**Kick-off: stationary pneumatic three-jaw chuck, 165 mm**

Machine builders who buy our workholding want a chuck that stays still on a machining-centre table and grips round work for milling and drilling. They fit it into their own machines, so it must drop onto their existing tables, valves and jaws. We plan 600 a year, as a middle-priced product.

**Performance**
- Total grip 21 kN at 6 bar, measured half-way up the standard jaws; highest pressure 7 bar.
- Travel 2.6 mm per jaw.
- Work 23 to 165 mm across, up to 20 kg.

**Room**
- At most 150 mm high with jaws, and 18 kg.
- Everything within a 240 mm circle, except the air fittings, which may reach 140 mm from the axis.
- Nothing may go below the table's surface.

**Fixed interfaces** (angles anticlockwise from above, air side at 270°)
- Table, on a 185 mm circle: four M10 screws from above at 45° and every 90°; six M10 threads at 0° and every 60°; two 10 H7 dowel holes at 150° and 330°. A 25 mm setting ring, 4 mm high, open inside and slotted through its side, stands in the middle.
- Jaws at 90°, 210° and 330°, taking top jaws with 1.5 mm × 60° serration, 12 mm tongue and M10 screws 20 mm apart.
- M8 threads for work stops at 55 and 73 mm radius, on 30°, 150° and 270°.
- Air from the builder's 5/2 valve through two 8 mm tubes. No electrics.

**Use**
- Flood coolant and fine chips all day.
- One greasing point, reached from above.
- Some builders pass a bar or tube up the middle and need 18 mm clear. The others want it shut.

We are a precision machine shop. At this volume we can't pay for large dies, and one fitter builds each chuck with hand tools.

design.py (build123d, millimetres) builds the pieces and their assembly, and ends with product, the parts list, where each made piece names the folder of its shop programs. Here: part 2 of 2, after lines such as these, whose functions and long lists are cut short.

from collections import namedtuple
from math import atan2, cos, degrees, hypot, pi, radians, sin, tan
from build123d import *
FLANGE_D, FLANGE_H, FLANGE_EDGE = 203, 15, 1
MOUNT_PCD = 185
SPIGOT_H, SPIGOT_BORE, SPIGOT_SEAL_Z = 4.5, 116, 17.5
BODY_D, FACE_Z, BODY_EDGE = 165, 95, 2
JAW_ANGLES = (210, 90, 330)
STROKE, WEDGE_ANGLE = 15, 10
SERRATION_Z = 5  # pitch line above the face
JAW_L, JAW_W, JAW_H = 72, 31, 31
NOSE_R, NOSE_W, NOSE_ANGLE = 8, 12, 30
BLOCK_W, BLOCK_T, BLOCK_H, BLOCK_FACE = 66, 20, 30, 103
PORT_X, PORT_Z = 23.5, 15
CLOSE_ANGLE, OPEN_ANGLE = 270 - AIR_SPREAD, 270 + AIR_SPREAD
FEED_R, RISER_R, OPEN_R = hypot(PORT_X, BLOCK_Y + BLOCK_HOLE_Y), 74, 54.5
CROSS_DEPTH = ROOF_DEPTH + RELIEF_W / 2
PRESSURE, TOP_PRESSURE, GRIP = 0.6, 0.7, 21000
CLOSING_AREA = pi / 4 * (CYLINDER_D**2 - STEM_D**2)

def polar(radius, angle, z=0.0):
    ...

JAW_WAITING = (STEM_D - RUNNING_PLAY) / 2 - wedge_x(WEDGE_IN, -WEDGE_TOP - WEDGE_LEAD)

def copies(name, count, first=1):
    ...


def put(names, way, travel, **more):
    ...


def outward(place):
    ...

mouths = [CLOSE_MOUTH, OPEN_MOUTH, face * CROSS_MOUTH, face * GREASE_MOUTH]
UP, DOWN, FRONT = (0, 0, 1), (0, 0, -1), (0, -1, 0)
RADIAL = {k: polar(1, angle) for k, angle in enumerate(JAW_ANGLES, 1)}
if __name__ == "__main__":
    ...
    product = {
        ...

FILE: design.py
        "order": [
            {"put": ["Body-1"]},
            put("Drilling plug-3", outward(mouths[2]), 15),
            put("Drilling plug-4", outward(mouths[3]), 15),
            put("Stem seal-1", UP, 60),
            *[put(f"Master jaw-{k}", way, 80) for k, way in RADIAL.items()],
            {"group": "plunger", "steps": [{"put": ["Wedge plunger-1"]}, put("Sleeve seal-2", DOWN, 30)]},
            # One straight push: the stem's nose sets all three waiting jaws to its own radius, the lead-ins thread their wedges
            # into the grooves, and the jaws, free in their slots, then follow the plunger home through their couples
            put("@plunger", UP, 80, aside={f"Master jaw-{k}": polar(JAW_WAITING, angle) for k, angle in enumerate(JAW_ANGLES, 1)}),
            {"group": "piston", "steps": [{"put": ["Piston-1"]}, put("Piston seal-1", UP, 20), put("Joint seal-1", UP, 20)]},
            put("@piston", DOWN, 40),
            put(copies("Piston screw", 6), DOWN, 30),
            {"group": "base", "steps": [
                {"put": ["Flange plate-1"]},
                put("Drilling plug-1", outward(mouths[0]), 15),
                put("Drilling plug-2", outward(mouths[1]), 15),
                put(["Spring pin-1", "Base seal-1", "Sleeve seal-1", "Port seal-3"], UP, 25),
            ]},
            put("@base", DOWN, 30),
            put(copies("Base screw", 9), DOWN, 35),
            put("Cover-1", UP, 100),
            put([*copies("Cover screw", 3), "Grease nipple-1"], UP, 25),
            {"group": "plug", "steps": [{"put": ["Centre plug-1"]}, put("Plug seal-1", DOWN, 20), put("Centre screw-1", UP, 20)]},
            put("@plug", UP, 30),
            put(copies("Chip guard", 3), UP, 20),
            put(copies("Guard screw", 6), UP, 20),
            put(copies("Port seal", 2), UP, 10),
            put("Air block-1", UP, 100),
            put(copies("Block screw", 2), UP, 45),
            *[{"group": f"fitting {k}", "steps": [{"put": [f"Fitting-{k}", f"Release ring-{k}"]},
                                                  {"put": [f"Thread tape-{k}"], "in_place": "wound"}]} for k in (1, 2)],
            *[put(f"@fitting {k}", FRONT, 20) for k in (1, 2)],
            *[put(f"T-nut-{k}", way, 50) for k, way in RADIAL.items()],
            put(copies("Top jaw", 3), UP, 20),
            put(copies("Jaw screw", 6), UP, 55),
        ],
        "show": [
            {"move": {"piston": STROKE}, "seconds": 1},
            {"move": {"piston": STROKE}, "seconds": 0.5},
            {"move": {"piston": STROKE / 2}, "seconds": 0.8},
            {"move": {"piston": STROKE / 2}, "seconds": 1},
            {"move": {"piston": STROKE}, "seconds": 0.8},
            {"move": {"piston": 0}, "seconds": 1.2},
        ],
        "stands": False,
        "mounted": ["Flange plate-1"],
        "spec": {
            "grams": 16000,
            "size": [FLANGE_D, None, FACE_Z + SERRATION_Z + JAW_H],
            "mates": [["Flange plate-1", f"PCD {MOUNT_PCD}"], ["Flange plate-1", "M10"], ["Body-1", "M8"]],
            "work": [{"drive": "piston", "by": "fluid", "out": f"jaw {k}", "travel": 2.6, "newtons": GRIP / 3,
                      "rated": round(PRESSURE * CLOSING_AREA)} for k in RADIAL],
            "loads": [{"in": "Piston-1", "bar": 10 * TOP_PRESSURE},
                      *[{"on": f"Top jaw-{k}", "newtons": GRIP / 3, "way": RADIAL[k],
                         "at": polar(NOSE_R, angle, FACE_Z + SERRATION_Z + JAW_H / 2)} for k, angle in enumerate(JAW_ANGLES, 1)]],
            "flows": [
                {"of": "air", "bar": 10 * TOP_PRESSURE, "in": [-PORT_X, -BLOCK_FACE, FLANGE_H + PORT_Z],
                 "out": polar(OPEN_R, CLOSE_ANGLE, FACE_Z - CROSS_DEPTH), "bore": 2.5},
                {"of": "air", "bar": 10 * TOP_PRESSURE, "in": [PORT_X, -BLOCK_FACE, FLANGE_H + PORT_Z],
                 "out": polar(OPEN_R, OPEN_ANGLE, FLANGE_H + SPIGOT_H / 2), "bore": 2.5},
            ],
        },
    }
